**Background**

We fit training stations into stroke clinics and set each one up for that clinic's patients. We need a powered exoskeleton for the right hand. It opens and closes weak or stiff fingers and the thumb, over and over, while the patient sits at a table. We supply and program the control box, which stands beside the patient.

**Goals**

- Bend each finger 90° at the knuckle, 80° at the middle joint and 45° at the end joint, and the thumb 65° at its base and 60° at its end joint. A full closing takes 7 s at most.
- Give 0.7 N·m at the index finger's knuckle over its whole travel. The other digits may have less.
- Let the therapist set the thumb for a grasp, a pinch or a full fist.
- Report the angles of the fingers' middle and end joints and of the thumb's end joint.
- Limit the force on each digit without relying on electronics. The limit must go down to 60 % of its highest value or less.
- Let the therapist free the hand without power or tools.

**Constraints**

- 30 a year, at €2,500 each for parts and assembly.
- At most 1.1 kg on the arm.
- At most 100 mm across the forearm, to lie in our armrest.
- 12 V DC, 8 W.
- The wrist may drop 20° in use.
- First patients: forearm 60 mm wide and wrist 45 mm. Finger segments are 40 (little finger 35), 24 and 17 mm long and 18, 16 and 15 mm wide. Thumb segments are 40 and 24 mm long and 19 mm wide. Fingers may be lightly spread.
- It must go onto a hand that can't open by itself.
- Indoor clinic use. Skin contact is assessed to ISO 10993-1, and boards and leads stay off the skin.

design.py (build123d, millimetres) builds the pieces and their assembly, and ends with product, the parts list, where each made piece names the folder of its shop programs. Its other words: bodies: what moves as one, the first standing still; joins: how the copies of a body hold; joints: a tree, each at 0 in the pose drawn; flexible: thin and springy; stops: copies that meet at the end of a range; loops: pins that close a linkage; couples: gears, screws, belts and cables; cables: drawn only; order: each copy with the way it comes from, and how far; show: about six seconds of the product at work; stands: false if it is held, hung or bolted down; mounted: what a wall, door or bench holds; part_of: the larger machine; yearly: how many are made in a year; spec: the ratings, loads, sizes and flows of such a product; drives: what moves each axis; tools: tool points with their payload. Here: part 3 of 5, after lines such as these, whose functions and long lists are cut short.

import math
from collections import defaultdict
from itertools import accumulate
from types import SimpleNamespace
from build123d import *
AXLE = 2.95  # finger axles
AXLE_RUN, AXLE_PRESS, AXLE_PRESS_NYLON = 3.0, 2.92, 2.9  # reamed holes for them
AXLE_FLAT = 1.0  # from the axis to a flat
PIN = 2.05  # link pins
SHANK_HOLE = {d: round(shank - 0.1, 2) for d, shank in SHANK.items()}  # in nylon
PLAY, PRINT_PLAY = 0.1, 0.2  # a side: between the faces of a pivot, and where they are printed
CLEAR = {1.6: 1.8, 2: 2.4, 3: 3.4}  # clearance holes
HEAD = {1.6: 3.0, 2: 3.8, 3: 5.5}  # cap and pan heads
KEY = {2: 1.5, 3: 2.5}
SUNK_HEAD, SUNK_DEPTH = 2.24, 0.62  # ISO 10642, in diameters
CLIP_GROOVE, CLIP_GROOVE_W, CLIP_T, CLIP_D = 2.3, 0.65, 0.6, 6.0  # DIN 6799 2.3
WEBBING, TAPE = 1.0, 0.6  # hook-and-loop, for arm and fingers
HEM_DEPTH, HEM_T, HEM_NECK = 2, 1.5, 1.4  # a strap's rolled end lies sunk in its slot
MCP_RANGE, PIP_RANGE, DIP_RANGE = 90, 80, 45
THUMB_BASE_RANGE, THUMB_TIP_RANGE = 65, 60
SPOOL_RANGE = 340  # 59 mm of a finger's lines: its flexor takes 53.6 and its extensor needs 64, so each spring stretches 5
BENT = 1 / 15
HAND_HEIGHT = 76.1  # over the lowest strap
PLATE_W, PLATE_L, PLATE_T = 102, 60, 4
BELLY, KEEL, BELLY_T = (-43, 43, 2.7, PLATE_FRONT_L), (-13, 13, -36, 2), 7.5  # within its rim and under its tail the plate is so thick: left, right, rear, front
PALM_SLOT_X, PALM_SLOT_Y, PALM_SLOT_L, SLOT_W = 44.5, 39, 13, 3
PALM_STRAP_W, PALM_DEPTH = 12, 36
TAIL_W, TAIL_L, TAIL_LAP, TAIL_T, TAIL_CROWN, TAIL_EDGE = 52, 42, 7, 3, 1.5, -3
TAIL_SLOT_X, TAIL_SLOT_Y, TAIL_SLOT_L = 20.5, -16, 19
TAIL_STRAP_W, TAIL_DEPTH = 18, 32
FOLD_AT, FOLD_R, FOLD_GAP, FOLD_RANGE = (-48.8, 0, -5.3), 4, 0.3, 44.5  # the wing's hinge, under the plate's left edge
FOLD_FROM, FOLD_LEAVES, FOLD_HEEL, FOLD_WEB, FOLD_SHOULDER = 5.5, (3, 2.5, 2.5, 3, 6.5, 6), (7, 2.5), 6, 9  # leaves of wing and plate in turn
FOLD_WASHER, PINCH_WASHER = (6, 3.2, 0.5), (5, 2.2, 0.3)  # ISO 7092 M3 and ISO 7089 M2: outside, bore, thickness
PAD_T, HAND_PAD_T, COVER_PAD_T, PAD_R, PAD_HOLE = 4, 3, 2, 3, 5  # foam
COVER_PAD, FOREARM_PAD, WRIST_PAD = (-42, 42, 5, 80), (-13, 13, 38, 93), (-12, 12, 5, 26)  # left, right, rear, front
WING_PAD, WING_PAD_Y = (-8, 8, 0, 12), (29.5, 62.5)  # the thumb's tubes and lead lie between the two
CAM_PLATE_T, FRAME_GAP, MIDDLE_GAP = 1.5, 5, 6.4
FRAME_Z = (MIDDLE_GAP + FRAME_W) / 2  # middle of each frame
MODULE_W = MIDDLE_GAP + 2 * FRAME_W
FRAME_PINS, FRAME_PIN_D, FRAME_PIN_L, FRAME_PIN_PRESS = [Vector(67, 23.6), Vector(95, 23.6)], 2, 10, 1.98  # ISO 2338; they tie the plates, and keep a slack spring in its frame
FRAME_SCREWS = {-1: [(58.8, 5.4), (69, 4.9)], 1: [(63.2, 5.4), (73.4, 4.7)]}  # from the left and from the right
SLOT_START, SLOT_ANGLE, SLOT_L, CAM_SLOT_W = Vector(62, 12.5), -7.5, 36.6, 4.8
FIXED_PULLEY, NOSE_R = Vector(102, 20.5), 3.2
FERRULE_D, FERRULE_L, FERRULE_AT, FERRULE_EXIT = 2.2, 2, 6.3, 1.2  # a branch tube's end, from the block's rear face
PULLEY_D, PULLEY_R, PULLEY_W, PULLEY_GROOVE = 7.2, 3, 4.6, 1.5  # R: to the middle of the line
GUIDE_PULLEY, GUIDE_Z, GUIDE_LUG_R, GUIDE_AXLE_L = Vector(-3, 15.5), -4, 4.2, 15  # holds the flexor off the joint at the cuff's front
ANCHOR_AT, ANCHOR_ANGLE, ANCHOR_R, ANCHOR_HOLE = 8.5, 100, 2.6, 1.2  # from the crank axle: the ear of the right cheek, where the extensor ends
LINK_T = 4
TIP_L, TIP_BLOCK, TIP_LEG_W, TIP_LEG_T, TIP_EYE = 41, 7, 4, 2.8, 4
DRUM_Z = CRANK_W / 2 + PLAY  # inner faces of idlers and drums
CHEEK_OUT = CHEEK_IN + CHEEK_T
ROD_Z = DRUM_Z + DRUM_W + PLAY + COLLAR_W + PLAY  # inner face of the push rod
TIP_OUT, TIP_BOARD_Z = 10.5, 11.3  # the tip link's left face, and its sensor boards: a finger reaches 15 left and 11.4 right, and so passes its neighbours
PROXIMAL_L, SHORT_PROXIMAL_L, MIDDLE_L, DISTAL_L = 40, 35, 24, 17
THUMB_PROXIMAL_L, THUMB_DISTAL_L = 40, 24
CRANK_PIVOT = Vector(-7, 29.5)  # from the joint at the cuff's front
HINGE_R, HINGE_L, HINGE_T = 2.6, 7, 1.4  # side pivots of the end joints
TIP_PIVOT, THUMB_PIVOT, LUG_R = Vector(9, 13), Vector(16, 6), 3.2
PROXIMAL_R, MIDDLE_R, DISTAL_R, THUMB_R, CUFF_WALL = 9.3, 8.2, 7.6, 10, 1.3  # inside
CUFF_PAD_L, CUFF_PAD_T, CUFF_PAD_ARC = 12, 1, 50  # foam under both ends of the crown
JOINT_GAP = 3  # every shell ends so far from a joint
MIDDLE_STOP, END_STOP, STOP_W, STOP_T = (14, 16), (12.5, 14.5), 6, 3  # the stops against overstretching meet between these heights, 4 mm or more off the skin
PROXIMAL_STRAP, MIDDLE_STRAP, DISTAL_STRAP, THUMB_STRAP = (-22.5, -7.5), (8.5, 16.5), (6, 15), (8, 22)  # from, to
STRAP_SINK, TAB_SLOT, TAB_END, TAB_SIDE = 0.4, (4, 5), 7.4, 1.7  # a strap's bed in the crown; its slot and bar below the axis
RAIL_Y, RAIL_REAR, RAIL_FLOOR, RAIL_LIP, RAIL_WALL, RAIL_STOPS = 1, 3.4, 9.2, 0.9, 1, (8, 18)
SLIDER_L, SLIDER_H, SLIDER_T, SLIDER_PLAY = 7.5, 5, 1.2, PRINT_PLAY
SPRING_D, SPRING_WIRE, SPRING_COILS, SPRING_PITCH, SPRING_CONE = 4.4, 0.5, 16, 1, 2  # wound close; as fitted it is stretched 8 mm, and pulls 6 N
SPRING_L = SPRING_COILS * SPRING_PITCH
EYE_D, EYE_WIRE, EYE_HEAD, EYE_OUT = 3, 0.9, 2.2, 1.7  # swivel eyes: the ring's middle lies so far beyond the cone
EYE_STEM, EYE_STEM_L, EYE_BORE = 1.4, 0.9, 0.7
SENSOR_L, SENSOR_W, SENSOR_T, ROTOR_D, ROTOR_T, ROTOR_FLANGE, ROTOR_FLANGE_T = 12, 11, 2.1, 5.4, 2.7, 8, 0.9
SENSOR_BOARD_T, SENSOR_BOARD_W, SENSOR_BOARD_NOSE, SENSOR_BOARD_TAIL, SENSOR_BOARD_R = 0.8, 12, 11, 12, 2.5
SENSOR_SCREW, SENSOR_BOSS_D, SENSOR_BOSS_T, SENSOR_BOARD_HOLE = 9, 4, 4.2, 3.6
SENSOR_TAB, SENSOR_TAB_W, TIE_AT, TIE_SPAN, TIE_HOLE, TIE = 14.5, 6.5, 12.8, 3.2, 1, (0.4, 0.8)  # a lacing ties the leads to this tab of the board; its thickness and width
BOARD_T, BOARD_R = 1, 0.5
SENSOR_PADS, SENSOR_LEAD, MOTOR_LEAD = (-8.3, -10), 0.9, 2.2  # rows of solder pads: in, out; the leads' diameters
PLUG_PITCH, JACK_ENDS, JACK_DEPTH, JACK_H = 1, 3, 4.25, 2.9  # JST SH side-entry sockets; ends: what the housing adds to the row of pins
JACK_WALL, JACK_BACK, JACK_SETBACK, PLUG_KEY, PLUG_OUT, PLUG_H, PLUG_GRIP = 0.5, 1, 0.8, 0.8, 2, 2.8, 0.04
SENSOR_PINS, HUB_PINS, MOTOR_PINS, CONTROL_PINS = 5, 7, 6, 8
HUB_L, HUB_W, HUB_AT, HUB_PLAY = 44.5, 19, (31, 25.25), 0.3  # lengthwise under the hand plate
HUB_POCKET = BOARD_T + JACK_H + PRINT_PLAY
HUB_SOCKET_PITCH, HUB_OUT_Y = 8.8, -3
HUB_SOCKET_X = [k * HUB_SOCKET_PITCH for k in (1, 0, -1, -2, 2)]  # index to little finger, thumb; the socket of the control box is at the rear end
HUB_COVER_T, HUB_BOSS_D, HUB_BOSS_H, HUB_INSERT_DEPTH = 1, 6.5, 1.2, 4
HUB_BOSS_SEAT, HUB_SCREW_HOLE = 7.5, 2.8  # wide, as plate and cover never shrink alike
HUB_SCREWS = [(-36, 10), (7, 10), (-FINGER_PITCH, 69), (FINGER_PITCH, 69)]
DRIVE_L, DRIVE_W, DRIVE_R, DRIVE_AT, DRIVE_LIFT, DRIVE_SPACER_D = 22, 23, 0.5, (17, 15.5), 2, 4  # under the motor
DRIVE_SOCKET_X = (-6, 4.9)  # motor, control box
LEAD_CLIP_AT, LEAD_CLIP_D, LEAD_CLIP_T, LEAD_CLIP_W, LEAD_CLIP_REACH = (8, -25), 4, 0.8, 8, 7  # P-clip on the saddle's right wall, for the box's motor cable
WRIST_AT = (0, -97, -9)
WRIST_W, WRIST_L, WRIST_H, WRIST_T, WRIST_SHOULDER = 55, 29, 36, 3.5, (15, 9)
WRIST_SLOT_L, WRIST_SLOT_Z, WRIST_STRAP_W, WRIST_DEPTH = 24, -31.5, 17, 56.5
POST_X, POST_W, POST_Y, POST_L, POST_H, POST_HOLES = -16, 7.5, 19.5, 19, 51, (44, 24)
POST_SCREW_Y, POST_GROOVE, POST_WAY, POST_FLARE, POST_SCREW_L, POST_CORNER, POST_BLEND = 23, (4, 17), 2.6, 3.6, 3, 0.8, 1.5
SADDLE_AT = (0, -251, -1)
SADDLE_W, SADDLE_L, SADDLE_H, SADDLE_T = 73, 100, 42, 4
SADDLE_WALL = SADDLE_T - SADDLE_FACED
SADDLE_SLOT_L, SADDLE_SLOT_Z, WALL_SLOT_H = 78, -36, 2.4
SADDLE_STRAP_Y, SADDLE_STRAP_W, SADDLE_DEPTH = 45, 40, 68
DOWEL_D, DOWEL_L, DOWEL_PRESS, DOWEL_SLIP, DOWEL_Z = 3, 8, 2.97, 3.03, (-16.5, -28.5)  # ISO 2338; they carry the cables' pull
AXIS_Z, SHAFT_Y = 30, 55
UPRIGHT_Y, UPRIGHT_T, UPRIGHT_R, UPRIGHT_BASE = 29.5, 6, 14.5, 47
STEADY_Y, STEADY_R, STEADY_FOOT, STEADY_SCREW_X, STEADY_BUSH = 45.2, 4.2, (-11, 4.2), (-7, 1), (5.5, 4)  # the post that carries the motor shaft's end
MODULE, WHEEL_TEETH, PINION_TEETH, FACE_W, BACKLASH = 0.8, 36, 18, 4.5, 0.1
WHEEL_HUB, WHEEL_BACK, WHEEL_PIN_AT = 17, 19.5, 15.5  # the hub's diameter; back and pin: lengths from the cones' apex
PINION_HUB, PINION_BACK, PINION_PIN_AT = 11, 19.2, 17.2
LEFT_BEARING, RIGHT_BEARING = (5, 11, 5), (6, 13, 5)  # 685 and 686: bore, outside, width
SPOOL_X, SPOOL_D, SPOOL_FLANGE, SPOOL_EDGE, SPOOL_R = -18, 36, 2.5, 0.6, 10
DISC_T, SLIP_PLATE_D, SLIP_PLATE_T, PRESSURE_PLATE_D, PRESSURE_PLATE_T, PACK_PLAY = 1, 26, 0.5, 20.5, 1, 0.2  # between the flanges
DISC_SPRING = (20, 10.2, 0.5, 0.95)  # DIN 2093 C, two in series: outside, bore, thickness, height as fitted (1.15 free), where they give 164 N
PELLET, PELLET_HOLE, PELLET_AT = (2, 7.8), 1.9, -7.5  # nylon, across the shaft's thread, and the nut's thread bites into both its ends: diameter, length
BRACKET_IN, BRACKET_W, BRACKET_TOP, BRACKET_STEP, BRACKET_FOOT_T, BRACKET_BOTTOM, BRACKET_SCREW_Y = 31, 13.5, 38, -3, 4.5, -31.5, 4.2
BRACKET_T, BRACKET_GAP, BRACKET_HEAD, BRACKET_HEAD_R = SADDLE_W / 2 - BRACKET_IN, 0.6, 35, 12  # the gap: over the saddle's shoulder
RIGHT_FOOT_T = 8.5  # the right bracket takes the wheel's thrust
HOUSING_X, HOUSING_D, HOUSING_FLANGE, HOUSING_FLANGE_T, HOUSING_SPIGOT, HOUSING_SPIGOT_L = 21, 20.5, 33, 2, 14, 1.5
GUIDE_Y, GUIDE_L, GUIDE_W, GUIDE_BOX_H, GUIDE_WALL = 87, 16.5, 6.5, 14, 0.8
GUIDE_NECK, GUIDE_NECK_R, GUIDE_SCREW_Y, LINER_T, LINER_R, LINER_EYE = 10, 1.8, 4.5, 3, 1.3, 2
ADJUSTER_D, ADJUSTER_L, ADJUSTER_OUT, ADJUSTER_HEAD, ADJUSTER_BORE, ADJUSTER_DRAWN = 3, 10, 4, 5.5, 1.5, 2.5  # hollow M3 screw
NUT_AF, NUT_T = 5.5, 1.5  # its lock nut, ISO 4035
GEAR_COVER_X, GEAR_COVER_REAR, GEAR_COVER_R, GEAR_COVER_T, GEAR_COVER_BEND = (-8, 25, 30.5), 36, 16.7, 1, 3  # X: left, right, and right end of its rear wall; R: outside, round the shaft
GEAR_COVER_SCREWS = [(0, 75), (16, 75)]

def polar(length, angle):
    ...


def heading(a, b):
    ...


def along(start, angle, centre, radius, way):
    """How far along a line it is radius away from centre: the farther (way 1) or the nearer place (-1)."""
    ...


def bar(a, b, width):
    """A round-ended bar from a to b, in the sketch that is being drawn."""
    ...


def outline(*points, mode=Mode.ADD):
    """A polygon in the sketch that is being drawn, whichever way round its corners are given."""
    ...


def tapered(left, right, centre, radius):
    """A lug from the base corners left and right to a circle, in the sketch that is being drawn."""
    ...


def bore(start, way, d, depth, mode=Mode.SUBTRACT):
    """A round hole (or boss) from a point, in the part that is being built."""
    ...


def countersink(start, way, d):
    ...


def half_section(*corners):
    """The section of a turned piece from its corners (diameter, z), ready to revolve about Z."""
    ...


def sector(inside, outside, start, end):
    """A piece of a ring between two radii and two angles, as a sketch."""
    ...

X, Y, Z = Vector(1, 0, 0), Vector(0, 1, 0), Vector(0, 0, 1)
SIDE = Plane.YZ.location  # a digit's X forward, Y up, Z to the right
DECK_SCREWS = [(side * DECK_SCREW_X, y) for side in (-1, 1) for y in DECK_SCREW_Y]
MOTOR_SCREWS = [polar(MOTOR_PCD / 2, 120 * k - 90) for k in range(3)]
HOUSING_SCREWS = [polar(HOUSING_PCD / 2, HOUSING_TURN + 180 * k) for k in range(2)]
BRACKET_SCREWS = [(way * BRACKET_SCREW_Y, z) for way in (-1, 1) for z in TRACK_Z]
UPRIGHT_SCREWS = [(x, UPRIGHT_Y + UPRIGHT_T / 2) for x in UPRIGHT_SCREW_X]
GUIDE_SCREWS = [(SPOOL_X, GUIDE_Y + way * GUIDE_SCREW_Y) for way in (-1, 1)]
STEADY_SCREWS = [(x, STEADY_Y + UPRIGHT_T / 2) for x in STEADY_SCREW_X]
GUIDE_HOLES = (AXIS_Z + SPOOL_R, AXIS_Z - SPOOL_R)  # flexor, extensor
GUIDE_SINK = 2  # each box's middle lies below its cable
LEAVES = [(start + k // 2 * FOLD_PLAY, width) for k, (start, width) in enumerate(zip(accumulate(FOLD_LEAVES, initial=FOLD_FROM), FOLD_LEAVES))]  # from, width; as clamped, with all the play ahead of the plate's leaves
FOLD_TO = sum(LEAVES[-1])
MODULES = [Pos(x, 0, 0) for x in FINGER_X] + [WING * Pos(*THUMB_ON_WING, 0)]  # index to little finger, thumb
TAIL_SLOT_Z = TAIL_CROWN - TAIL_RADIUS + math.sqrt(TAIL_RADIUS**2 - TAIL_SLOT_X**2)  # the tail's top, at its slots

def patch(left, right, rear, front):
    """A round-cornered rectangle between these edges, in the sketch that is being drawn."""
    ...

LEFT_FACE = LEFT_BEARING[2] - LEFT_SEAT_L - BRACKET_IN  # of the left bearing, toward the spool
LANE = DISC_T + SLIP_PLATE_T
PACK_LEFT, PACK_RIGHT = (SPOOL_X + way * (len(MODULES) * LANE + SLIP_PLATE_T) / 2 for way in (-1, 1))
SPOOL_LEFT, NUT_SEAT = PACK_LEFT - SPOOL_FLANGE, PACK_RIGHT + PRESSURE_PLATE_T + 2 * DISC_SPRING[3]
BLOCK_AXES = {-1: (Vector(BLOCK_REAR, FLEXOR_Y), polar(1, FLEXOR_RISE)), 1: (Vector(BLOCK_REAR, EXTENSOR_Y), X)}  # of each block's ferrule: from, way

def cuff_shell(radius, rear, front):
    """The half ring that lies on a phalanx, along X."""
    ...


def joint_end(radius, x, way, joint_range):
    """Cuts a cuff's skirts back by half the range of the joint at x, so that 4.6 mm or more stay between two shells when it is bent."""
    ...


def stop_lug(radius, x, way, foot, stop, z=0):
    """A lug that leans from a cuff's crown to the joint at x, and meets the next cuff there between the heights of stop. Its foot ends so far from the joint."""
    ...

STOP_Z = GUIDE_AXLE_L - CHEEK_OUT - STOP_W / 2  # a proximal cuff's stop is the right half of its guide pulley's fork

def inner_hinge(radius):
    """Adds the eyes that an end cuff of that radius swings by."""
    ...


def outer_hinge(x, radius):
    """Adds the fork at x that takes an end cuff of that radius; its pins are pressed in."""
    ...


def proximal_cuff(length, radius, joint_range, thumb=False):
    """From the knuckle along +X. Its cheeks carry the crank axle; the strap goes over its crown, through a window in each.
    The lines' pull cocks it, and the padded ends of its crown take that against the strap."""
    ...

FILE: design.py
def make_short_proximal_cuff():
    return proximal_cuff(SHORT_PROXIMAL_L, PROXIMAL_R, PIP_RANGE)


def make_thumb_proximal_cuff():
    return proximal_cuff(THUMB_PROXIMAL_L, THUMB_R, THUMB_TIP_RANGE, thumb=True)


def strap_tab(radius, span):
    """Adds the slotted tab, under a cuff's left skirt, whose bar the strap is sewn round."""
    with BuildSketch(Plane.XY.offset(-radius)) as tab:
        with Locations((sum(span) / 2, -1)):
            RectangleRounded(span[1] - span[0] + 2 * TAB_SIDE, TAB_END - 1, 1, align=(Align.CENTER, Align.MAX))
        with Locations((sum(span) / 2, -sum(TAB_SLOT) / 2)):
            Rectangle(span[1] - span[0] + 2 * PRINT_PLAY, TAB_SLOT[1] - TAB_SLOT[0], mode=Mode.SUBTRACT)
    extrude(tab.sketch, amount=-CUFF_WALL)


RAIL_ROOM_H, RAIL_ROOM_T = SLIDER_H + 2 * SLIDER_PLAY, SLIDER_T + 2 * SLIDER_PLAY
RAIL_OUT = RAIL_FLOOR + RAIL_ROOM_T + RAIL_LIP


def make_middle_cuff():
    """From the middle joint along +X, with the slider's rail on its left."""
    with BuildPart() as cuff:
        add(cuff_shell(MIDDLE_R, JOINT_GAP, MIDDLE_L - JOINT_GAP))
        joint_end(MIDDLE_R, MIDDLE_L, -1, DIP_RANGE)
        with Locations((RAIL_REAR, RAIL_Y, -RAIL_OUT)):
            Box(MIDDLE_L - RAIL_REAR, RAIL_ROOM_H + 2 * RAIL_WALL, RAIL_OUT - MIDDLE_R / 2, align=(Align.MIN, Align.CENTER, Align.MIN))
        joint_end(MIDDLE_R, 0, 1, PIP_RANGE)
        strap_tab(MIDDLE_R, MIDDLE_STRAP)
        with Locations((MIDDLE_L, 0, 0)):  # the rail's front keeps off the skin
            Box(2 * JOINT_GAP, 2 * MIDDLE_R, 2 * (RAIL_FLOOR + PRINT_PLAY), mode=Mode.SUBTRACT)
        outer_hinge(MIDDLE_L, DISTAL_R)
        with Locations((0, RAIL_Y, -RAIL_FLOOR)):  # open at the rear, where the slider goes in
            Box(RAIL_STOPS[1] + SLIDER_L / 2 + SLIDER_PLAY, RAIL_ROOM_H, RAIL_ROOM_T, align=(Align.MIN, Align.CENTER, Align.MAX), mode=Mode.SUBTRACT)
        with BuildSketch(Plane.XY.offset(-RAIL_OUT)):  # the pin stops at its ends
            bar((RAIL_STOPS[0] + SLIDER_PLAY, RAIL_Y), (RAIL_STOPS[1] - SLIDER_PLAY, RAIL_Y), PIN + 2 * SLIDER_PLAY)
        extrude(amount=RAIL_LIP, mode=Mode.SUBTRACT)
        add(stop_lug(MIDDLE_R, 0, 1, MIDDLE_STRAP[0] - PRINT_PLAY, MIDDLE_STOP, STOP_Z))
        add(stop_lug(MIDDLE_R, MIDDLE_L, -1, MIDDLE_L - MIDDLE_STRAP[1] - PRINT_PLAY, END_STOP))
        bore((0, 0, 0), X, 2 * MIDDLE_R, MIDDLE_L + HINGE_L)
    return cuff.part


def make_distal_cuff():
    reach = TIP_OUT - TIP_LEG_T - 2 * PLAY
    with BuildPart() as cuff:
        add(cuff_shell(DISTAL_R, JOINT_GAP, DISTAL_L))
        joint_end(DISTAL_R, 0, 1, DIP_RANGE)
        strap_tab(DISTAL_R, DISTAL_STRAP)
        add(stop_lug(DISTAL_R, 0, 1, TIP_PIVOT.X - LUG_R + 1, END_STOP, (LINK_T - STOP_W) / 2))
        with BuildSketch(Plane.XY.offset(LINK_T / 2)):  # lug of the tip axle
            tapered((TIP_PIVOT.X - 5, DISTAL_R - 2), (TIP_PIVOT.X + 5, DISTAL_R - 2), TIP_PIVOT, LUG_R)
        extrude(amount=-LINK_T / 2 - reach)
        bore(TIP_PIVOT + Z * LINK_T, -Z, AXLE_PRESS_NYLON, LINK_T + reach)
        bore((0, 0, 0), X, 2 * DISTAL_R, DISTAL_L)
        inner_hinge(DISTAL_R)
    return cuff.part


def make_thumb_distal_cuff():
    with BuildPart() as cuff:
        add(cuff_shell(THUMB_R, JOINT_GAP, THUMB_DISTAL_L))
        joint_end(THUMB_R, 0, 1, THUMB_TIP_RANGE)
        strap_tab(THUMB_R, THUMB_STRAP)
        add(stop_lug(THUMB_R, 0, 1, THUMB_STRAP[0] - PRINT_PLAY, MIDDLE_STOP, STOP_Z))
        bore(THUMB_PIVOT, -Z, 2 * LUG_R, ROD_Z - PLAY, Mode.ADD)  # the link lies on the side away from the fingers
        bore(THUMB_PIVOT, -Z, SHANK_HOLE[PIN], ROD_Z)
        bore((0, 0, 0), X, 2 * THUMB_R, THUMB_DISTAL_L)
        inner_hinge(THUMB_R)
    return cuff.part


# ================================================================ sensors and boards
def make_sensor_board():
    with BuildPart() as board:
        with BuildSketch():
            with Locations(((SENSOR_BOARD_NOSE - SENSOR_BOARD_TAIL) / 2, 0)):
                RectangleRounded(SENSOR_BOARD_NOSE + SENSOR_BOARD_TAIL, SENSOR_BOARD_W, SENSOR_BOARD_R)
            RectangleRounded(SENSOR_TAB, SENSOR_TAB_W, 1, align=(Align.MAX, Align.CENTER))
            with Locations(*[(-TIE_AT, side * TIE_SPAN / 2) for side in (-1, 1)]):
                Circle(TIE_HOLE / 2, mode=Mode.SUBTRACT)
            Circle(SENSOR_BOARD_HOLE / 2, mode=Mode.SUBTRACT)
            with Locations((SENSOR_SCREW, 0)):
                Circle(CLEAR[1.6] / 2, mode=Mode.SUBTRACT)
        extrude(amount=SENSOR_BOARD_T)
    return board.part


def make_lead_tie():
    """Lacing cord, drawn tight through both holes of a sensor board's tab and over its leads."""
    (thickness, width), height = TIE, SENSOR_BOARD_T + SENSOR_LEAD
    with BuildPart() as tie:
        with BuildSketch(Plane.YZ):
            with Locations((0, height / 2)):
                RectangleRounded(TIE_SPAN + thickness, height + 2 * thickness, thickness)
                Rectangle(TIE_SPAN - thickness, height, mode=Mode.SUBTRACT)
        extrude(amount=width / 2, both=True)
    return tie.part


def make_angle_sensor():
    with BuildPart() as case:
        with BuildSketch() as body:
            Rectangle(SENSOR_L, SENSOR_W)
            fillet(body.vertices().group_by(Axis.X)[-1], 4)
            Circle(ROTOR_D / 2 + 0.05, mode=Mode.SUBTRACT)
        extrude(amount=SENSOR_T)
        bore((0, 0, 0), Z, ROTOR_FLANGE + PLAY, ROTOR_FLANGE_T + 2 * PLAY)
    return case.part


def make_sensor_rotor():
    with BuildPart() as rotor:
        with BuildSketch():
            Circle(AXLE_RUN / 2)
            with Locations((AXLE_FLAT + 0.03, 0)):
                Rectangle(AXLE, AXLE, align=(Align.MIN, Align.CENTER), mode=Mode.SUBTRACT)
        hole = extrude(amount=ROTOR_T, mode=Mode.PRIVATE)
        bore((0, 0, PLAY), Z, ROTOR_D, ROTOR_T - PLAY, Mode.ADD)
        bore((0, 0, PLAY), Z, ROTOR_FLANGE, ROTOR_FLANGE_T, Mode.ADD)
        add(hole, mode=Mode.SUBTRACT)
    return rotor.part


def make_hub_board():
    with BuildPart() as board:
        with BuildSketch():
            RectangleRounded(HUB_L, HUB_W, BOARD_R)
        extrude(amount=BOARD_T)
    return board.part


def socket_width(pins):
    return (pins - 1) * PLUG_PITCH + JACK_ENDS


def make_hub_cover():
    """A smooth lid under the hand plate, from z = 0 down. It shuts board, plugs and leads off from the skin; its rim holds the board in its pocket, and leaves the control box's socket open to the rear."""
    with BuildPart() as cover:
        with BuildSketch():
            patch(*BELLY)
        extrude(amount=-HUB_COVER_T)
        with BuildSketch():
            corner = Vector(HUB_AT[0] + HUB_W / 2, BELLY[2])
            with Locations(corner):
                Rectangle(HUB_W, HUB_COVER_T, align=(Align.MAX, Align.MIN))
                Rectangle(HUB_COVER_T, HUB_L, align=(Align.MAX, Align.MIN))
        extrude(amount=HUB_POCKET - BOARD_T)
        with Locations((HUB_AT[0] - HUB_OUT_Y, BELLY[2], 0)):
            Box(socket_width(HUB_PINS) + 2 * HUB_PLAY, 4 * HUB_COVER_T, 2 * HUB_POCKET, mode=Mode.SUBTRACT)
        for x, y in HUB_SCREWS:
            bore((x, y, 0), Z, HUB_BOSS_D, HUB_BOSS_H, Mode.ADD)
            bore((x, y, HUB_BOSS_H), -Z, HUB_SCREW_HOLE, HUB_BOSS_H + HUB_COVER_T)
            countersink((x, y, -HUB_COVER_T), Z, SUNK_HEAD * 2)
    return cover.part


DRIVE_SCREWS = [(x - DRIVE_AT[0], y - DRIVE_AT[1]) for x, y in DECK_SCREWS if x > 0]


def make_drive_board():
    with BuildPart() as board:
        with BuildSketch():
            RectangleRounded(DRIVE_L, DRIVE_W, DRIVE_R)
            with Locations(*DRIVE_SCREWS):
                Circle(CLEAR[2] / 2, mode=Mode.SUBTRACT)
        extrude(amount=BOARD_T)
    return board.part


def plug(pins, grip=PLUG_GRIP):
    """As it sits in its socket; the rib on top keys it."""
    width = socket_width(pins) - 2 * JACK_WALL + grip
    with BuildPart() as housing:
        with BuildSketch(Plane.XZ.offset(-PLUG_OUT)):
            with Locations((0, JACK_WALL)):
                Rectangle(width, JACK_H - 3 * JACK_WALL, align=(Align.CENTER, Align.MIN))
                Rectangle(width - 2 * PLUG_KEY, JACK_H - 2 * JACK_WALL, align=(Align.CENTER, Align.MIN))
        extrude(amount=PLUG_OUT + JACK_DEPTH - JACK_BACK)
        with Locations((0, 0, JACK_H)):
            Box(socket_width(pins), PLUG_OUT, PLUG_H, align=(Align.CENTER, Align.MIN, Align.MAX))
    return housing.part


def socket(pins):
    """Stands on z = 0; its mouth lies on y = 0 and faces +Y."""
    mate = plug(pins, 0)
    with BuildPart() as housing:
        Box(socket_width(pins), JACK_DEPTH, JACK_H, align=(Align.CENTER, Align.MAX, Align.MIN))
        add(mate, mode=Mode.SUBTRACT)
    return housing.part

# ================================================================ straps and pads
def wound_strap(radius):
    """Back-to-back hook-and-loop tape, wound twice round phalanx and cuff; its lap of 940 mm2 holds 94 N, and the extensor asks 32 N of each side at most."""
    bed = radius + CUFF_WALL - STRAP_SINK
    with BuildPart() as strap:
        with BuildSketch(Plane.YZ.offset(PROXIMAL_STRAP[0])):
            Circle(bed + 2 * TAPE)
            Circle(bed, mode=Mode.SUBTRACT)
            add(sector(bed + TAPE, bed + 3 * TAPE, 165, 195), mode=Mode.SUBTRACT)
        extrude(amount=PROXIMAL_STRAP[1] - PROXIMAL_STRAP[0])
    return strap.part


def lapped_strap(radius, span, lap_end):
    """Sewn round the bar of a cuff's tab, it goes under the phalanx and up over hook tape on the cuff, to lap_end degrees right of the crown. The lap holds twice the extensor's pull."""
    outside, bar_h = radius + CUFF_WALL, TAB_END - TAB_SLOT[1]
    with BuildPart() as strap:
        with BuildSketch(Plane.YZ.offset(span[0])):
            add(sector(outside, outside + TAPE, lap_end, 270))
            with Locations((0, -radius)):
                Rectangle(2 * radius, radius, align=Align.MAX, mode=Mode.SUBTRACT)
            with Locations((bar_h / 2 - TAB_END, -radius - CUFF_WALL / 2)):
                RectangleRounded(bar_h + 2 * TAPE, CUFF_WALL + 2 * TAPE, TAPE)
                Rectangle(bar_h, CUFF_WALL, mode=Mode.SUBTRACT)
        extrude(amount=span[1] - span[0])
    return strap.part


def make_proximal_strap():
    return wound_strap(PROXIMAL_R)


def make_thumb_proximal_strap():
    return wound_strap(THUMB_R)


def make_middle_strap():
    return lapped_strap(MIDDLE_R, MIDDLE_STRAP, -55)


def make_distal_strap():
    return lapped_strap(DISTAL_R, DISTAL_STRAP, 15)


def make_thumb_strap():
    return lapped_strap(THUMB_R, THUMB_STRAP, 65)


def arm_strap(width, end, lead, belly, inner):
    """One of the two bands that lap under the limb from side to side, and peel apart to let it in.
    end: the section where it is fixed, on the right; lead and belly: (x, z, heading) from there to the lowest point."""
    belly = belly + [(-x, z, -angle) for x, z, angle in belly[-2::-1]]
    way = [(Vector(x, z), angle) for x, z, angle in lead] + [(Vector(x, z) + polar(WEBBING * inner, angle - 90), angle) for x, z, angle in belly]
    with BuildPart() as strap:
        with BuildSketch(Plane.XZ):
            with BuildLine():
                edges = []
                for side in (-90, 90):
                    points = [point + polar(WEBBING / 2, angle + side) for point, angle in way]
                    edges.append([Spline(a, b, tangents=[polar(1, p[1]), polar(1, q[1])]) for a, b, p, q in zip(points, points[1:], way, way[1:])])
                Line(edges[0][0] @ 0, edges[1][0] @ 0)
                Line(edges[0][-1] @ 1, edges[1][-1] @ 1)
            make_face()
            add(end)
        extrude(amount=width / 2, both=True)
    return strap.part


def wall_strap(width, shell, height, wall, slot_z, depth, shoulder, inner):
    """Its end is looped through a slot in a shell's side wall, round the bar below it, and sewn to itself."""
    out, floor = shell / 2, slot_z - WALL_SLOT_H / 2
    with BuildSketch() as loop:
        with Locations((out - wall / 2, (floor - height) / 2)):
            RectangleRounded(wall + 2 * WEBBING, floor + height + 2 * WEBBING, WEBBING)
            Rectangle(wall, floor + height, mode=Mode.SUBTRACT)
    return arm_strap(width, loop.sketch, [(out + WEBBING, floor - 0.5, -60)], [(out + 3.5, shoulder - depth, -90), (0.7 * out, 2 - depth, 195), (0, WEBBING / 2 - depth, 180)], inner)


def plate_strap(width, slot_x, top, wall, bulge, depth, shoulder, inner):
    """Its rolled end lies sunk in a plate's slot; it comes down through that, and bellies out below."""
    hem = top - HEM_DEPTH + HEM_T / 2
    with BuildSketch() as end:
        with Locations((slot_x, hem)):
            Rectangle(SLOT_W - 2 * PLAY, HEM_T)
    return arm_strap(width, end.sketch, [(slot_x, hem, -90), (slot_x, top - wall, -90), (slot_x + 4, top - wall - 2.5, -12)],
                     [(bulge, shoulder - depth, -90), (0.7 * bulge, 3 - depth, 200), (0, WEBBING / 2 - depth, 180)], inner)


def make_forearm_strap(inner):
    return wall_strap(SADDLE_STRAP_W, SADDLE_W, SADDLE_H, SADDLE_WALL, SADDLE_SLOT_Z, SADDLE_DEPTH, 17, inner)


def make_wrist_strap(inner):
    return wall_strap(WRIST_STRAP_W, WRIST_W, WRIST_H, WRIST_T, WRIST_SLOT_Z, WRIST_DEPTH, 14, inner)


def make_tail_strap(inner):
    return plate_strap(TAIL_STRAP_W, TAIL_SLOT_X, TAIL_SLOT_Z, TAIL_T + 0.3, TAIL_W / 2 + 3, TAIL_DEPTH, 16, inner)


def make_palm_strap(inner):
    return plate_strap(PALM_STRAP_W, PALM_SLOT_X, 0, PLATE_T, PLATE_W / 2 + 4, PALM_DEPTH, 21, inner)


def pad(left, right, rear, front, thickness=PAD_T, screws=()):
    """Self-adhesive foam between a shell and the skin, from z = 0 up, with a hole over each screw."""
    with BuildPart() as foam:
        with BuildSketch():
            patch(left, right, rear, front)
        extrude(amount=thickness)
        for x, y in screws:
            bore((x, y, 0), Z, PAD_HOLE, thickness)
    return foam.part


def make_cover_pad():
    return pad(*COVER_PAD, COVER_PAD_T, HUB_SCREWS)


def make_cuff_pad():
    """Along X from x = 0, as it lies in a proximal cuff's crown."""
    with BuildPart() as foam:
        with BuildSketch(Plane.YZ):
            add(sector(PROXIMAL_R - CUFF_PAD_T, PROXIMAL_R, -CUFF_PAD_ARC, CUFF_PAD_ARC))
        extrude(amount=CUFF_PAD_L)
    return foam.part


def make_wing_pad():
    return pad(*WING_PAD)


def make_hand_pad():
    return pad(*KEEL, HAND_PAD_T)


def make_forearm_pad():
    return pad(*FOREARM_PAD)


def make_wrist_pad():
    return pad(*WRIST_PAD)


# ================================================================ standard parts
def cap_screw(d, length):  # ISO 4762
    with BuildPart() as screw:
        revolve(half_section((0, d), (HEAD[d] - 0.3, d), (HEAD[d], d - 0.15), (HEAD[d], 0), (d, 0), (d, 0.2 - length), (d - 0.4, -length), (0, -length)), Axis.Z)
        with BuildSketch(Plane.XY.offset(d)):
            RegularPolygon(KEY[d] / 2, 6, major_radius=False)
        extrude(amount=-0.55 * d, mode=Mode.SUBTRACT)
    return screw.part


def tapping_screw(d, length):  # pan head, thread-forming: it locks itself in nylon
    with BuildPart() as screw:
        revolve(half_section((0, 0.83 * d), (1.3 * d, 0.83 * d), (HEAD[d], 0.48 * d), (HEAD[d], 0), (d, 0), (d, 0.8 * d - length), (0.2 * d, -length), (0, -length)), Axis.Z)
        with BuildSketch(Plane.XY.offset(0.83 * d)):
            for angle in (0, 90):
                Rectangle(d, 0.25 * d, rotation=angle)
        extrude(amount=-0.5 * d, mode=Mode.SUBTRACT)
    return screw.part


def set_screw(d, length):  # ISO 4026
    with BuildPart() as screw:
        revolve(half_section((0, 0), (d, 0), (d, 0.12 * d - length), (0.76 * d, -length), (0, -length)), Axis.Z)
        with BuildSketch():
            RegularPolygon(0.45, 6, major_radius=False)
        extrude(amount=-0.4 * d, mode=Mode.SUBTRACT)
    return screw.part


def ring(outside, inside, z0, z1):
    with BuildPart() as part:
        revolve(half_section((inside, z0), (outside, z0), (outside, z1), (inside, z1)), Axis.Z)
    return part.part


def sunk_screw(d, length):  # ISO 10642
    with BuildPart() as screw:
        revolve(half_section((0, 0), (SUNK_HEAD * d, 0), (d, -SUNK_DEPTH * d), (d, 0.1 * d - length), (0.8 * d, -length), (0, -length)), Axis.Z)
        with BuildSketch():
            RegularPolygon(d / 3, 6, major_radius=False)
        extrude(amount=-0.44 * d, mode=Mode.SUBTRACT)
    return screw.part


def make_lock_nut():  # ISO 4035 M3
    with BuildPart() as nut:
        with BuildSketch():
            RegularPolygon(NUT_AF / 2, 6, major_radius=False)
            Circle(ADJUSTER_D / 2, mode=Mode.SUBTRACT)
        extrude(amount=NUT_T)
    return nut.part


def dowel(d, length):  # ISO 2338
    with BuildPart() as pin:
        bore((0, 0, 0), Z, d, length, Mode.ADD)
        chamfer(pin.edges().filter_by(GeomType.CIRCLE), d / 10)
    return pin.part


def washer(outside, inside, thickness):
    return ring(outside, inside, 0, thickness)


def make_disc_spring():  # DIN 2093, as fitted
    outside, inside, thickness, height = DISC_SPRING
    with BuildPart() as spring:
        revolve(half_section((outside, 0), (outside, thickness), (inside, height), (inside, height - thickness)), Axis.Z)
    return spring.part


def make_lead_clip():
    """A P-clip that lies on z = 0, from its screw; the cable runs along Y."""
    outside = LEAD_CLIP_D / 2 + LEAD_CLIP_T
    with BuildPart() as clip:
        with BuildSketch(Plane.XZ):
            with Locations((-LEAD_CLIP_W / 2, 0)):
                Rectangle(LEAD_CLIP_REACH + LEAD_CLIP_W / 2, 2 * LEAD_CLIP_T, align=Align.MIN)
            with Locations((LEAD_CLIP_REACH, outside)):
                Circle(outside)
                Circle(LEAD_CLIP_D / 2, mode=Mode.SUBTRACT)
        extrude(amount=LEAD_CLIP_W / 2, both=True)
        bore((0, 0, 0), Z, CLEAR[3], 2 * LEAD_CLIP_T)
    return clip.part


def make_clip():  # DIN 6799 2.3, open toward +X
    with BuildPart() as clip:
        with BuildSketch():
            Circle(CLIP_D / 2)
            Circle(CLIP_GROOVE / 2, mode=Mode.SUBTRACT)
            Rectangle(CLIP_D, 1.94, align=(Align.MIN, Align.CENTER), mode=Mode.SUBTRACT)
        extrude(amount=CLIP_T)
    return clip.part


def spring_pin(d, length):  # ISO 8752, from its middle
    with BuildPart() as pin:
        Cylinder(d / 2, length)
        chamfer(pin.edges().filter_by(GeomType.CIRCLE), d / 10)
        Cylinder(0.3 * d, length, mode=Mode.SUBTRACT)
        Box(d / 8, d, length, align=(Align.CENTER, Align.MAX, Align.CENTER), mode=Mode.SUBTRACT)
    return pin.part


SPRING_END = SPRING_L / 2 + SPRING_CONE  # from its middle
SPRING_BORE, SPRING_NECK = SPRING_D - 2 * SPRING_WIRE - PLAY, EYE_STEM + PLAY


def make_series_spring():
    """An extension spring along X, as fitted. Its ends are wound down to cones over the heads of two swivel eyes."""
    neck = SPRING_NECK / 2
    with BuildPart() as spring:
        with BuildLine():
            coil = Helix(SPRING_PITCH, SPRING_L, (SPRING_D - SPRING_WIRE) / 2, center=-X * SPRING_L / 2, direction=X)
        with BuildSketch(Plane(origin=coil @ 0, z_dir=coil % 0)):
            Circle(SPRING_WIRE / 2)
        sweep(path=coil, is_frenet=True)
        with BuildSketch():
            for end in (-1, 1):
                outline((end * SPRING_L / 2, (SPRING_D + PLAY) / 2), (end * SPRING_END, neck + SPRING_WIRE), (end * SPRING_END, neck), (end * SPRING_L / 2, SPRING_BORE / 2))
        revolve(axis=Axis.X)
    return spring.part


def make_swivel_eye():
    """From the tip of a spring's cone, out along Z. Its head is trapped in the cone, and its stem is hollow."""
    head = -SPRING_CONE * (EYE_HEAD - SPRING_NECK) / (SPRING_BORE - SPRING_NECK)
    with BuildPart() as eye:
        revolve(half_section((0, head), (EYE_HEAD, head), (SPRING_NECK, 0), (EYE_STEM, 0), (EYE_STEM, EYE_STEM_L), (0, EYE_STEM_L)), Axis.Z)
        with BuildSketch(Plane.XZ):
            with Locations((0, EYE_OUT)):
                Circle(EYE_D / 2)
                Circle(EYE_D / 2 - EYE_WIRE, mode=Mode.SUBTRACT)
        ring = extrude(amount=EYE_WIRE / 2, both=True, mode=Mode.PRIVATE)
        add(ring.solid().fillet(EYE_WIRE / 3, ring.edges().filter_by(GeomType.CIRCLE)))
        bore(Z * head, Z, EYE_BORE, EYE_OUT - head)
    return eye.part


# ================================================================ where each copy stands
HAND = Pos(0, 0, HAND_HEIGHT)
WRIST, FOREARM = HAND * Pos(*WRIST_AT), HAND * Pos(*SADDLE_AT)
FLIP = Rot(180, 0, 0)
places, bodies = defaultdict(list), defaultdict(list)
joins, joints, stops, loops, couples, cables, tools = [], [], [], [], [], [], []


def put(piece, place, body="frame"):
    places[piece].append(place)
    bodies[body].append(f"{piece}-{len(places[piece])}")
    return bodies[body][-1]


def put_strap(piece, place):
    """The loop band from the right, and the hook band that laps over it from the left."""
    return [put(piece, place), put(f"{piece} flap", place * Rot(0, 0, 180))]


def spot(frame, *point):
    return [round(v, 3) for v in (frame * Pos(Vector(*point))).position]


def way(frame, *direction):
    return [round(v, 5) for v in ((frame * Pos(Vector(*direction))).position - frame.position).normalized()]


def facing(point, direction):
    """The place of a screw, pin or insert at a point, its head toward direction."""
    return Plane(origin=Vector(point), z_dir=Vector(direction)).location


def at(point, angle=0, z=0):
    return Location((point.X, point.Y, z), (0, 0, angle))


def step(copies, frame=HAND, direction=Z, travel=30, **more):
    return {"put": [copies] if isinstance(copies, str) else list(copies), "from": way(frame, direction), "travel": travel, **more}


def first(copy):
    return {"put": [copy]}


def in_place(copies, how):
    return {"put": list(copies), "in_place": how}


def hinge(name, on, frame, point, z=0, **more):
    """A hinge across a digit; bending the digit turns it forward."""
    joints.append({"name": name, "type": "hinge", "on": on, "moves": name, "at": spot(frame, point + Z * z), "axis": way(frame, -Z), **more})
    return name


def travel_of(whole, bent=None):
    bent = BENT * whole if bent is None else bent
    return [round(-bent, 2), round(whole - bent, 2)]


# ---------------------------------------------------------------- forearm
SHAFT = FOREARM * Pos(0, SHAFT_Y, AXIS_Z) * SIDE  # X forward, Y up, Z along the shaft
MOTOR = FOREARM * Plane(origin=(0, UPRIGHT_Y, AXIS_Z), x_dir=-X, z_dir=Y).location  # Y up, Z forward
saddle, upright = put("Saddle", FOREARM), put("Motor upright", MOTOR)
upright_screws, guide_screws, steady_screws = ([put("Sunk screw M3x10", FOREARM * Pos(x, y, -SADDLE_T) * FLIP) for x, y in spots] for spots in (UPRIGHT_SCREWS, GUIDE_SCREWS, STEADY_SCREWS))
reducer, motor, encoder = (put(piece, MOTOR) for piece in ("Reducer", "Motor", "Encoder"))
motor_shaft = put("Motor shaft", MOTOR * Rot(0, 0, 90), "motor")
PINION = MOTOR * Pos(0, 0, SHAFT_Y - UPRIGHT_Y) * Rot(0, 0, 90) * FLIP
pinion = put("Bevel pinion", PINION, "motor")
pinion_pin = put("Pinion pin", PINION * facing((0, 0, PINION_PIN_AT), X), "motor")
STEADY = FOREARM * Pos(0, STEADY_Y + UPRIGHT_T, AXIS_Z) * Plane.XZ.location
pinion_post, pinion_bush = put("Pinion post", STEADY), put("Pinion bush", STEADY * Pos(0, 0, UPRIGHT_T - STEADY_BUSH[1]))
motor_screws = [put("Screw M2x8", MOTOR * Pos(p.X, p.Y, UPRIGHT_T)) for p in MOTOR_SCREWS]

TURNED = SHAFT * Rot(0, 0, 90)  # a flat and the pin up
shaft = put("Cross shaft", TURNED, "spool")
pellet = put("Locking pellet", TURNED * facing((-PELLET[1] / 2, 0, PELLET_AT), X), "spool")
LANES = [PACK_LEFT + SLIP_PLATE_T + k * LANE for k in range(len(MODULES))]  # left faces of the discs: thumb, index to little finger
pack = [put("Spool", TURNED * Pos(0, 0, SPOOL_LEFT), "spool"), put("Slip plate", TURNED * Pos(0, 0, PACK_LEFT), "spool")]
for k, z in enumerate(LANES):
    pack += [put("Finger disc" if k else "Thumb disc", SHAFT * Pos(0, 0, z), "spool"), put("Slip plate", TURNED * Pos(0, 0, z + DISC_T), "spool")]
pack += [put("Pressure plate", TURNED * Pos(0, 0, PACK_RIGHT), "spool"), put("Disc spring", TURNED * Pos(0, 0, PACK_RIGHT + PRESSURE_PLATE_T), "spool"),
         put("Disc spring", TURNED * Pos(0, 0, NUT_SEAT) * FLIP, "spool"), put("Release nut", TURNED * Pos(0, 0, NUT_SEAT), "spool")]
wheel = put("Bevel wheel", TURNED, "spool")
wheel_pin = put("Spring pin", TURNED * facing((0, 0, WHEEL_PIN_AT), X), "spool")
spacer = put("Spacer ring", SHAFT * Pos(0, 0, WHEEL_BACK), "spool")
left_bearing = [put(f"Left bearing {part}", SHAFT * Pos(0, 0, LEFT_FACE - LEFT_BEARING[2]), body) for part, body in (("inner", "spool"), ("outer", "frame"))]
right_bearing = [put(f"Right bearing {part}", SHAFT * Pos(0, 0, HOUSING_X), body) for part, body in (("inner", "spool"), ("outer", "frame"))]
housing = put("Bearing housing", SHAFT * Pos(0, 0, HOUSING_X))
BRACKETS = {side: SHAFT * Rot(0, 90 - 90 * side, 0) * Pos(0, 0, BRACKET_IN) for side in (-1, 1)}
left_bracket, right_bracket = put("Left bracket", BRACKETS[-1]), put("Right bracket", BRACKETS[1])
housing_screws = [put("Screw M3x6", SHAFT * at(p, 0, BRACKET_IN - HOUSING_FLANGE_T) * FLIP) for p in HOUSING_SCREWS]
bracket_screws = {side: [put(screw, BRACKETS[side] * Pos(y, z - AXIS_Z, BRACKET_T + foot)) for y, z in BRACKET_SCREWS]
                  for side, screw, foot in ((-1, "Screw M2x8", BRACKET_FOOT_T), (1, "Screw M2x12", RIGHT_FOOT_T))}
dowels = {side: [put("Dowel", place * Pos(0, z - AXIS_Z, BRACKET_T - SADDLE_WALL)) for z in DOWEL_Z] for side, place in BRACKETS.items()}

GUIDE = FOREARM * Pos(SPOOL_X, GUIDE_Y, 0)
guide = put("Cable guide", GUIDE)
liners = [put("Guide liner", GUIDE * Pos(0, LINER_T - GUIDE_L / 2, z - GUIDE_SINK) * Plane.XZ.location) for z in GUIDE_HOLES]
adjusters = [put("Sheath adjuster", GUIDE * facing((0, GUIDE_L / 2 + ADJUSTER_DRAWN, z), Y)) for z in GUIDE_HOLES]
lock_nuts = [put("Lock nut", GUIDE * Plane(origin=(0, GUIDE_L / 2, z), x_dir=Z, z_dir=Y).location) for z in GUIDE_HOLES]
blanks = [put("Black sunk screw M2x4", FOREARM * Pos(x, y, 0)) for x, y in DECK_SCREWS if x < 0]
DRIVE = FOREARM * Pos(*DRIVE_AT, DRIVE_LIFT)
drive_board = put("Drive board", DRIVE)
MOTOR_SOCKET, CONTROL_SOCKET = (DRIVE * Pos(x, JACK_SETBACK - DRIVE_W / 2, BOARD_T) * Rot(0, 0, 180) for x in DRIVE_SOCKET_X)
drive_sockets, motor_plug = [put("Motor socket", MOTOR_SOCKET), put("Control socket", CONTROL_SOCKET)], put("Motor plug", MOTOR_SOCKET)
drive_spacers = [put("Board spacer", DRIVE * Pos(x, y, -DRIVE_LIFT)) for x, y in DRIVE_SCREWS]
drive_screws = [put("Screw M2x6", DRIVE * Pos(x, y, BOARD_T)) for x, y in DRIVE_SCREWS]
forearm_pad = put("Forearm pad", FOREARM * Pos(0, 0, -SADDLE_T - PAD_T))
LEAD_CLIP = FOREARM * Plane(origin=(SADDLE_W / 2, *LEAD_CLIP_AT), x_dir=Z, z_dir=X).location
lead_clip, lead_clip_screw = put("Lead clip", LEAD_CLIP), put("Screw M3x5", LEAD_CLIP * Pos(0, 0, 2 * LEAD_CLIP_T))
gear_cover = put("Gear cover", FOREARM)
gear_cover_screws = [put("Screw M2x4", FOREARM * Pos(x, y, GEAR_COVER_T)) for x, y in GEAR_COVER_SCREWS]
forearm_straps = put_strap("Forearm strap", FOREARM * Pos(0, SADDLE_STRAP_Y, 0))

joints += [{"name": "spool", "type": "hinge", "on": "frame", "moves": "spool", "at": spot(SHAFT, 0, 0, 0), "axis": way(SHAFT, Z), "range": travel_of(SPOOL_RANGE), "after": {"wing": FOLD_RANGE}},
           {"name": "motor", "type": "hinge", "on": "frame", "moves": "motor", "at": spot(MOTOR, 0, 0, 0), "axis": way(MOTOR, Z)}]
couples.append({"follows": "motor", "drive": "spool", "ratio": WHEEL_TEETH / PINION_TEETH, "between": [pinion, wheel]})
joins += [[wheel_pin, shaft, "press"], [pellet, shaft, "press"], [pinion_pin, motor_shaft, "press"], [pinion_bush, pinion_post, "press"],
          [left_bearing[0], shaft, "press"], [right_bearing[0], shaft, "press"], [left_bearing[1], left_bracket, "press"], [right_bearing[1], housing, "press"],
          *[[copy, saddle, "press"] for copy in dowels[-1] + dowels[1]], *[[copy, guide, "glue"] for copy in liners], *[[copy, drive_board, "solder"] for copy in drive_sockets], [forearm_pad, saddle, "glue"],
          *[[copy, saddle, "tie"] for copy in forearm_straps],  # here and at the wrist one end of each band is looped round a bar and sewn to itself, not knotted
          [motor_plug, drive_sockets[0], "press"]]  # every plug holds by its friction ribs, and pulls out by hand

forearm_steps = [
    {"group": "left bracket", "steps": [first(left_bracket), step(left_bearing, FOREARM, X, 10)]},
    {"group": "right bracket", "steps": [first(right_bracket), step(housing, FOREARM, -X, 10), step(housing_screws, FOREARM, -X, 20), step(right_bearing, FOREARM, -X, 10)]},
    {"group": "pinion post", "steps": [first(pinion_post), step(pinion_bush, FOREARM, -Y, 8)]},
    {"group": "shaft", "steps": [first(shaft), step(pellet, FOREARM, Z, 12), *[step(copy, FOREARM, X, 60) for copy in pack],
                                 step(wheel, FOREARM, X), step(wheel_pin, FOREARM, Z), step(spacer, FOREARM, X, 12), step("@left bracket", FOREARM, -X, 15), step("@right bracket", FOREARM, X, 15)]},
    {"group": "guide", "steps": [first(guide), step(liners, FOREARM, -Y, 8), step(lock_nuts, FOREARM, Y, 5), step(adjusters, FOREARM, Y, 15)]},
    {"group": "drive board", "steps": [first(drive_board), step(drive_sockets, FOREARM, Z, 8)]},
    first(saddle), step(upright, FOREARM, Z, 10), step(upright_screws, FOREARM, -Z, 15), step(blanks, FOREARM, Z, 10),
    step(drive_spacers, FOREARM, Z, 5), step("@drive board", FOREARM, Z, 50), step(drive_screws, FOREARM, Z, 15),
    step([reducer, motor, encoder, motor_shaft], FOREARM, -Y), step(motor_screws, FOREARM, Y, 15), step(pinion, FOREARM, Y, 15), step(pinion_pin, FOREARM, Z, 15),
    step("@pinion post", FOREARM, Y, 60), step(steady_screws, FOREARM, -Z, 15), step("@shaft", FOREARM, Y, 70),
    *[s for side in (-1, 1) for s in (step(dowels[side], FOREARM, X * side, 10), step(bracket_screws[side], FOREARM, X * side, 15))],
    step("@guide", FOREARM, Z, 60), step(guide_screws, FOREARM, -Z, 15), step(motor_plug, FOREARM, -Y, 10), step(forearm_pad, FOREARM, -Z, 50),
    step(lead_clip, FOREARM, X, 10), step(lead_clip_screw, FOREARM, X, 10),
    step(gear_cover, FOREARM, Z, 60), step(gear_cover_screws, FOREARM, Z, 15),
]

# ---------------------------------------------------------------- wrist
wrist_cuff = put("Wrist cuff", WRIST)
# The sheaths slide and turn in the post. Its screws stand clear of them, and are run in only to hold them while the lines are drawn through.
post_inserts, post_screws = ([put(piece, WRIST * facing((POST_X - POST_WAY / 2 - POST_SCREW_L, POST_SCREW_Y, z), -X)) for z in POST_HOLES] for piece in ("Insert M2x3", "Set screw M2x3"))
wrist_straps = put_strap("Wrist strap", WRIST * Pos(0, WRIST_L / 2, 0))
wrist_pad = put("Wrist pad", WRIST * Pos(0, 0, -WRIST_T - PAD_T))
joins += [[wrist_pad, wrist_cuff, "glue"], *[[copy, wrist_cuff, "tie"] for copy in wrist_straps],
          *[[copy, wrist_cuff, "press"] for copy in post_inserts]]  # all inserts are melted in
wrist_steps = [step(wrist_cuff), step(post_inserts, WRIST, -X, 8), step(post_screws, WRIST, -X, 8), step(wrist_pad, WRIST, -Z, 40)]

# ---------------------------------------------------------------- hand
hand_plate = put("Hand plate", HAND)
hand_straps = put_strap("Palm strap", HAND * Pos(0, PALM_SLOT_Y, 0)) + put_strap("Tail strap", HAND * Pos(0, TAIL_SLOT_Y, 0))
UNDERSIDE = HAND * Pos(0, 0, -BELLY_T)
hand_pad, cover_pad = put("Hand pad", UNDERSIDE * Pos(0, 0, -HAND_PAD_T)), put("Cover pad", UNDERSIDE * Pos(0, 0, -HUB_COVER_T - COVER_PAD_T))
HUB = UNDERSIDE * Plane(origin=(*HUB_AT, HUB_POCKET), x_dir=-Y, z_dir=-Z).location  # its parts face the hand
HUB_SOCKETS = [HUB * Pos(x, HUB_W / 2 - JACK_SETBACK, BOARD_T) for x in HUB_SOCKET_X]
hub_board, hub_cover = put("Hub board", HUB), put("Hub cover", UNDERSIDE)
hub_sockets = [put("Sensor socket", place) for place in HUB_SOCKETS] + [put("Hub socket", HUB * Pos(HUB_L / 2 - JACK_SETBACK, HUB_OUT_Y, BOARD_T) * Rot(0, 0, -90))]
hub_plugs = [put("Sensor plug", place) for place in HUB_SOCKETS]
hub_inserts = [put("Insert M2x3", UNDERSIDE * Pos(x, y, HUB_BOSS_H) * FLIP) for x, y in HUB_SCREWS]
hub_screws = [put("Sunk screw M2x5", UNDERSIDE * Pos(x, y, -HUB_COVER_T) * FLIP) for x, y in HUB_SCREWS]
joins += [[copy, hand_plate, "sew"] for copy in hand_straps]  # their sewn hems stop in the slots, and no stitch passes the plate
joins += [[hand_pad, hand_plate, "glue"], [cover_pad, hub_cover, "glue"], *[[copy, hand_plate, "press"] for copy in hub_inserts],
          *[[copy, hub_board, "solder"] for copy in hub_sockets], *[[a, b, "press"] for a, b in zip(hub_plugs, hub_sockets)]]
hub_steps = [{"group": "hub board", "steps": [first(hub_board), step(hub_sockets, HAND, -Z, 8), step(hub_plugs, HAND, -X, 6)]}, step(hub_inserts, HAND, -Z, 8), step("@hub board", HAND, -Z, 10),
             step(hub_cover, HAND, -Z, 10), step(hub_screws, HAND, -Z, 10), step(hand_pad, HAND, -Z, 10), step(cover_pad, HAND, -Z, 10)]

wing, FOLD_AXIS = put("Thumb wing", HAND, "wing"), HAND * Pos(*FOLD_AT)
fold_insert = put("Insert M3x4", FOLD_AXIS * facing(Y * FOLD_TO, Y))
fold_washer = put("Washer M3", FOLD_AXIS * facing(Y * FOLD_FROM, -Y))
leaf_washers = [put("Washer M3", FOLD_AXIS * facing(Y * start, -Y)) for start, _ in LEAVES[2::2]]
fold_screw = put("Screw M3x25", FOLD_AXIS * facing(Y * (FOLD_FROM - FOLD_WASHER[2]), -Y))
wing_pads = [put("Wing pad", HAND * MODULES[4] * Pos(0, y, -PLATE_T - PAD_T), "wing") for y in WING_PAD_Y]
joins += [[fold_insert, hand_plate, "press"], *[[copy, wing, "glue"] for copy in wing_pads]]
# Two washers fill the slots' play, so the screw squeezes all six leaves as one stack, and five faces hold the wing.
joints.append({"name": "wing", "type": "hinge", "on": "frame", "moves": "wing", "at": spot(FOLD_AXIS, 0, (FOLD_FROM + FOLD_TO) / 2, 0), "axis": way(HAND, Y),
               "range": [0, FOLD_RANGE], "holds_by": [wing, hand_plate]})
stops += [{"joint": "wing", "at": angle, "between": [wing, hand_plate]} for angle in (0, FOLD_RANGE)]


def pulled(joint, whole):
    """The lines turn this joint through whole degrees in the spool's range."""
    couples.append({"follows": joint, "drive": "spool", "ratio": round(whole / SPOOL_RANGE, 4), "cable": True})


def add_sensor(d, label, point, angle, face, body, axle_angle, axle_body):
    """An angle sensor on its board, screwed to a left-hand face; its rotor sits on the axle's flat."""
    place = d.frame * at(point, angle, -face) * FLIP
    board, case = put("Sensor board", place, body), put("Angle sensor", place * Pos(0, 0, SENSOR_BOARD_T), body)
    rotor = put("Sensor rotor", d.frame * at(point, axle_angle, -face - SENSOR_BOARD_T) * FLIP, axle_body)
    screw = put("Tapping screw 1.6x5", place * Pos(SENSOR_SCREW, 0, SENSOR_BOARD_T), body)
    d.ties.append(put("Lead tie", place * Pos(-TIE_AT, 0, 0), body))
    joins.extend([[case, board, "solder"], [d.ties[-1], board, "tie"]])
    group = f"{d.name} {label} sensor"
    d.groups.append({"group": group, "steps": [first(board), step([case, rotor], place, Z, 5)]})
    d.steps += [step("@" + group, place, Z, 10), step(screw, place, Z, 8)]
    d.boards.append((body, place))

def add_pulley_block(name, module, lever_piece, lever_length, pivot, on="frame"):
    """Base and two frames on that body, and the lever with its carriage, whose nose stands at pivot."""
    f = HAND * module * SIDE
    d = SimpleNamespace(name=name, frame=f, module=module, on=on, pivot=pivot, groups=[], boards=[], ties=[], lever=f"{name} lever")
    d.carriage = SLOT_START + polar(along(SLOT_START, SLOT_ANGLE, pivot, lever_length, -1), SLOT_ANGLE)
    d.base = put("Digit base", f, on)
    inner, outer = ({side: put("Cam plate", f * Pos(0, 0, side * z - CAM_PLATE_T / 2), on) for side in (-1, 1)} for z in ((MIDDLE_GAP + CAM_PLATE_T) / 2, (MODULE_W - CAM_PLATE_T) / 2))
    blocks = {side: put(piece, f * Pos(0, 0, side * FRAME_Z), on) for side, piece in ((-1, "Flexor block"), (1, "Extensor block"))}
    screws = {side: [put("Tapping screw 2x14", f * facing((x, y, side * MODULE_W / 2), Z * side), on) for x, y in FRAME_SCREWS[side]] for side in (-1, 1)}
    pin, fixed = put("Pulley pin", f * at(FIXED_PULLEY, 0, -FRAME_Z), on), put("Small pulley", f * at(FIXED_PULLEY, 0, -FRAME_Z - PULLEY_W / 2), on)
    ties = {side: [put("Frame pin", f * at(p, 0, side * FRAME_Z - FRAME_PIN_L / 2), on) for p in points] for side, points in ((-1, FRAME_PINS[:1]), (1, FRAME_PINS))}
    d.lever_copy = put(lever_piece, f * at(d.carriage, heading(d.carriage, pivot), -LINK_T / 2), d.lever)
    axle = put("Carriage axle", f * at(d.carriage), d.lever)
    rollers = {side: put("Cam roller", f * facing(d.carriage + Z * side * (LINK_T / 2 + PLAY), Z * side), d.lever) for side in (-1, 1)}
    d.pulleys = {side: put("Small pulley", f * at(d.carriage, 0, side * FRAME_Z - PULLEY_W / 2), d.lever) for side in (-1, 1)}
    ferrules = {side: put("Ferrule", f * facing(start + axis * FERRULE_AT + Z * side * FRAME_Z, axis), on) for side, (start, axis) in BLOCK_AXES.items()}
    lever_bush = put("Lever bush", f * at(pivot, 0, -LINK_T / 2), d.lever)
    joins.extend([[axle, d.lever_copy, "press"], [lever_bush, d.lever_copy, "press"], [pin, inner[-1], "press"], [pin, outer[-1], "press"],
                  *[[ferrules[side], blocks[side], "glue"] for side in (-1, 1)], *[[copy, outer[side], "press"] for side in (-1, 1) for copy in ties[side]]])
    loops.append({"between": [on, d.lever], "type": "slot", "at": spot(f, d.carriage), "axis": way(f, -Z), "along": way(f, polar(1, SLOT_ANGLE))})
    d.groups.append({"group": d.lever, "steps": [first(d.lever_copy), step(lever_bush, f, -Z, 8), step(axle, f, Z, 15), step(rollers[1], f, Z, 12), step(rollers[-1], f, -Z, 12)]})
    d.steps = [first(d.base), step(inner[1], f, Z, 15), step(blocks[1], f, Z, 15), step("@" + d.lever, f, -Z, 25), step(d.pulleys[1], f, Z, 10), step(outer[1], f, Z, 10), step(screws[1], f, Z, 15),
               step(inner[-1], f, -Z, 15), step(blocks[-1], f, -Z, 15), step([d.pulleys[-1], pin], f, -Z, 10), step(fixed, f, -Z, 10), step(outer[-1], f, -Z, 10), step(screws[-1], f, -Z, 15),
               *[step(copy, f, -BLOCK_AXES[side][1], 10) for side, copy in ferrules.items()], *[step(pins, f, Z * side, 12) for side, pins in ties.items()]]
    return d


def add_crank(d, root, root_angle, whole, cuff_piece, crank_piece, elbow, anchor_angle, **pivot):
    """The proximal cuff, which turns about root, with its guide pulley, and with crank, idlers and sensor on the crank axle. The crank ends at elbow."""
    f = d.frame
    d.elbow, d.crank_angle = elbow, heading(d.pivot, elbow)
    d.proximal = hinge(f"{d.name} knuckle", d.on, f, root, range=travel_of(whole), **pivot)
    hinge(d.lever, d.proximal, f, d.pivot)
    d.crank = hinge(f"{d.name} crank", d.proximal, f, d.pivot)
    d.cuff_frame = f * at(root, root_angle)
    d.cuff = put(cuff_piece, d.cuff_frame, d.proximal)
    d.crank_copy = put(crank_piece, f * at(d.pivot, d.crank_angle), d.crank)
    axle = put("Crank axle", f * at(d.pivot, d.crank_angle), d.crank)
    d.idlers = {side: put("Idler", f * facing(d.pivot + Z * side * DRUM_Z, Z * side), d.crank) for side in (-1, 1)}
    d.guide, d.anchor = d.pivot + (GUIDE_PULLEY - CRANK_PIVOT).rotate(Axis.Z, root_angle), d.pivot + polar(ANCHOR_AT, anchor_angle + root_angle)
    pulley, pin = put("Small pulley", f * at(d.guide, 0, GUIDE_Z - PULLEY_W / 2), d.proximal), put("Guide axle", f * at(d.guide, 0, GUIDE_AXLE_L / 2 - CHEEK_OUT), d.proximal)
    joins.extend([[axle, d.crank_copy, "press"], [pin, d.cuff, "press"]])
    d.groups.append({"group": d.proximal, "steps": [first(d.cuff), step(pulley, f, polar(1, root_angle), 12), step(pin, f, -Z, 15)]})
    pulled(d.proximal, whole)
    d.steps += [step(d.crank_copy, f, polar(1, d.crank_angle), 15), step(d.idlers[1], f, Z, 10), step(d.idlers[-1], f, -Z, 10), step("@" + d.proximal, f, polar(1, root_angle - 40), 45), step(axle, f, Z)]
    add_sensor(d, "crank", d.pivot, root_angle, CHEEK_OUT, d.proximal, d.crank_angle, d.crank)
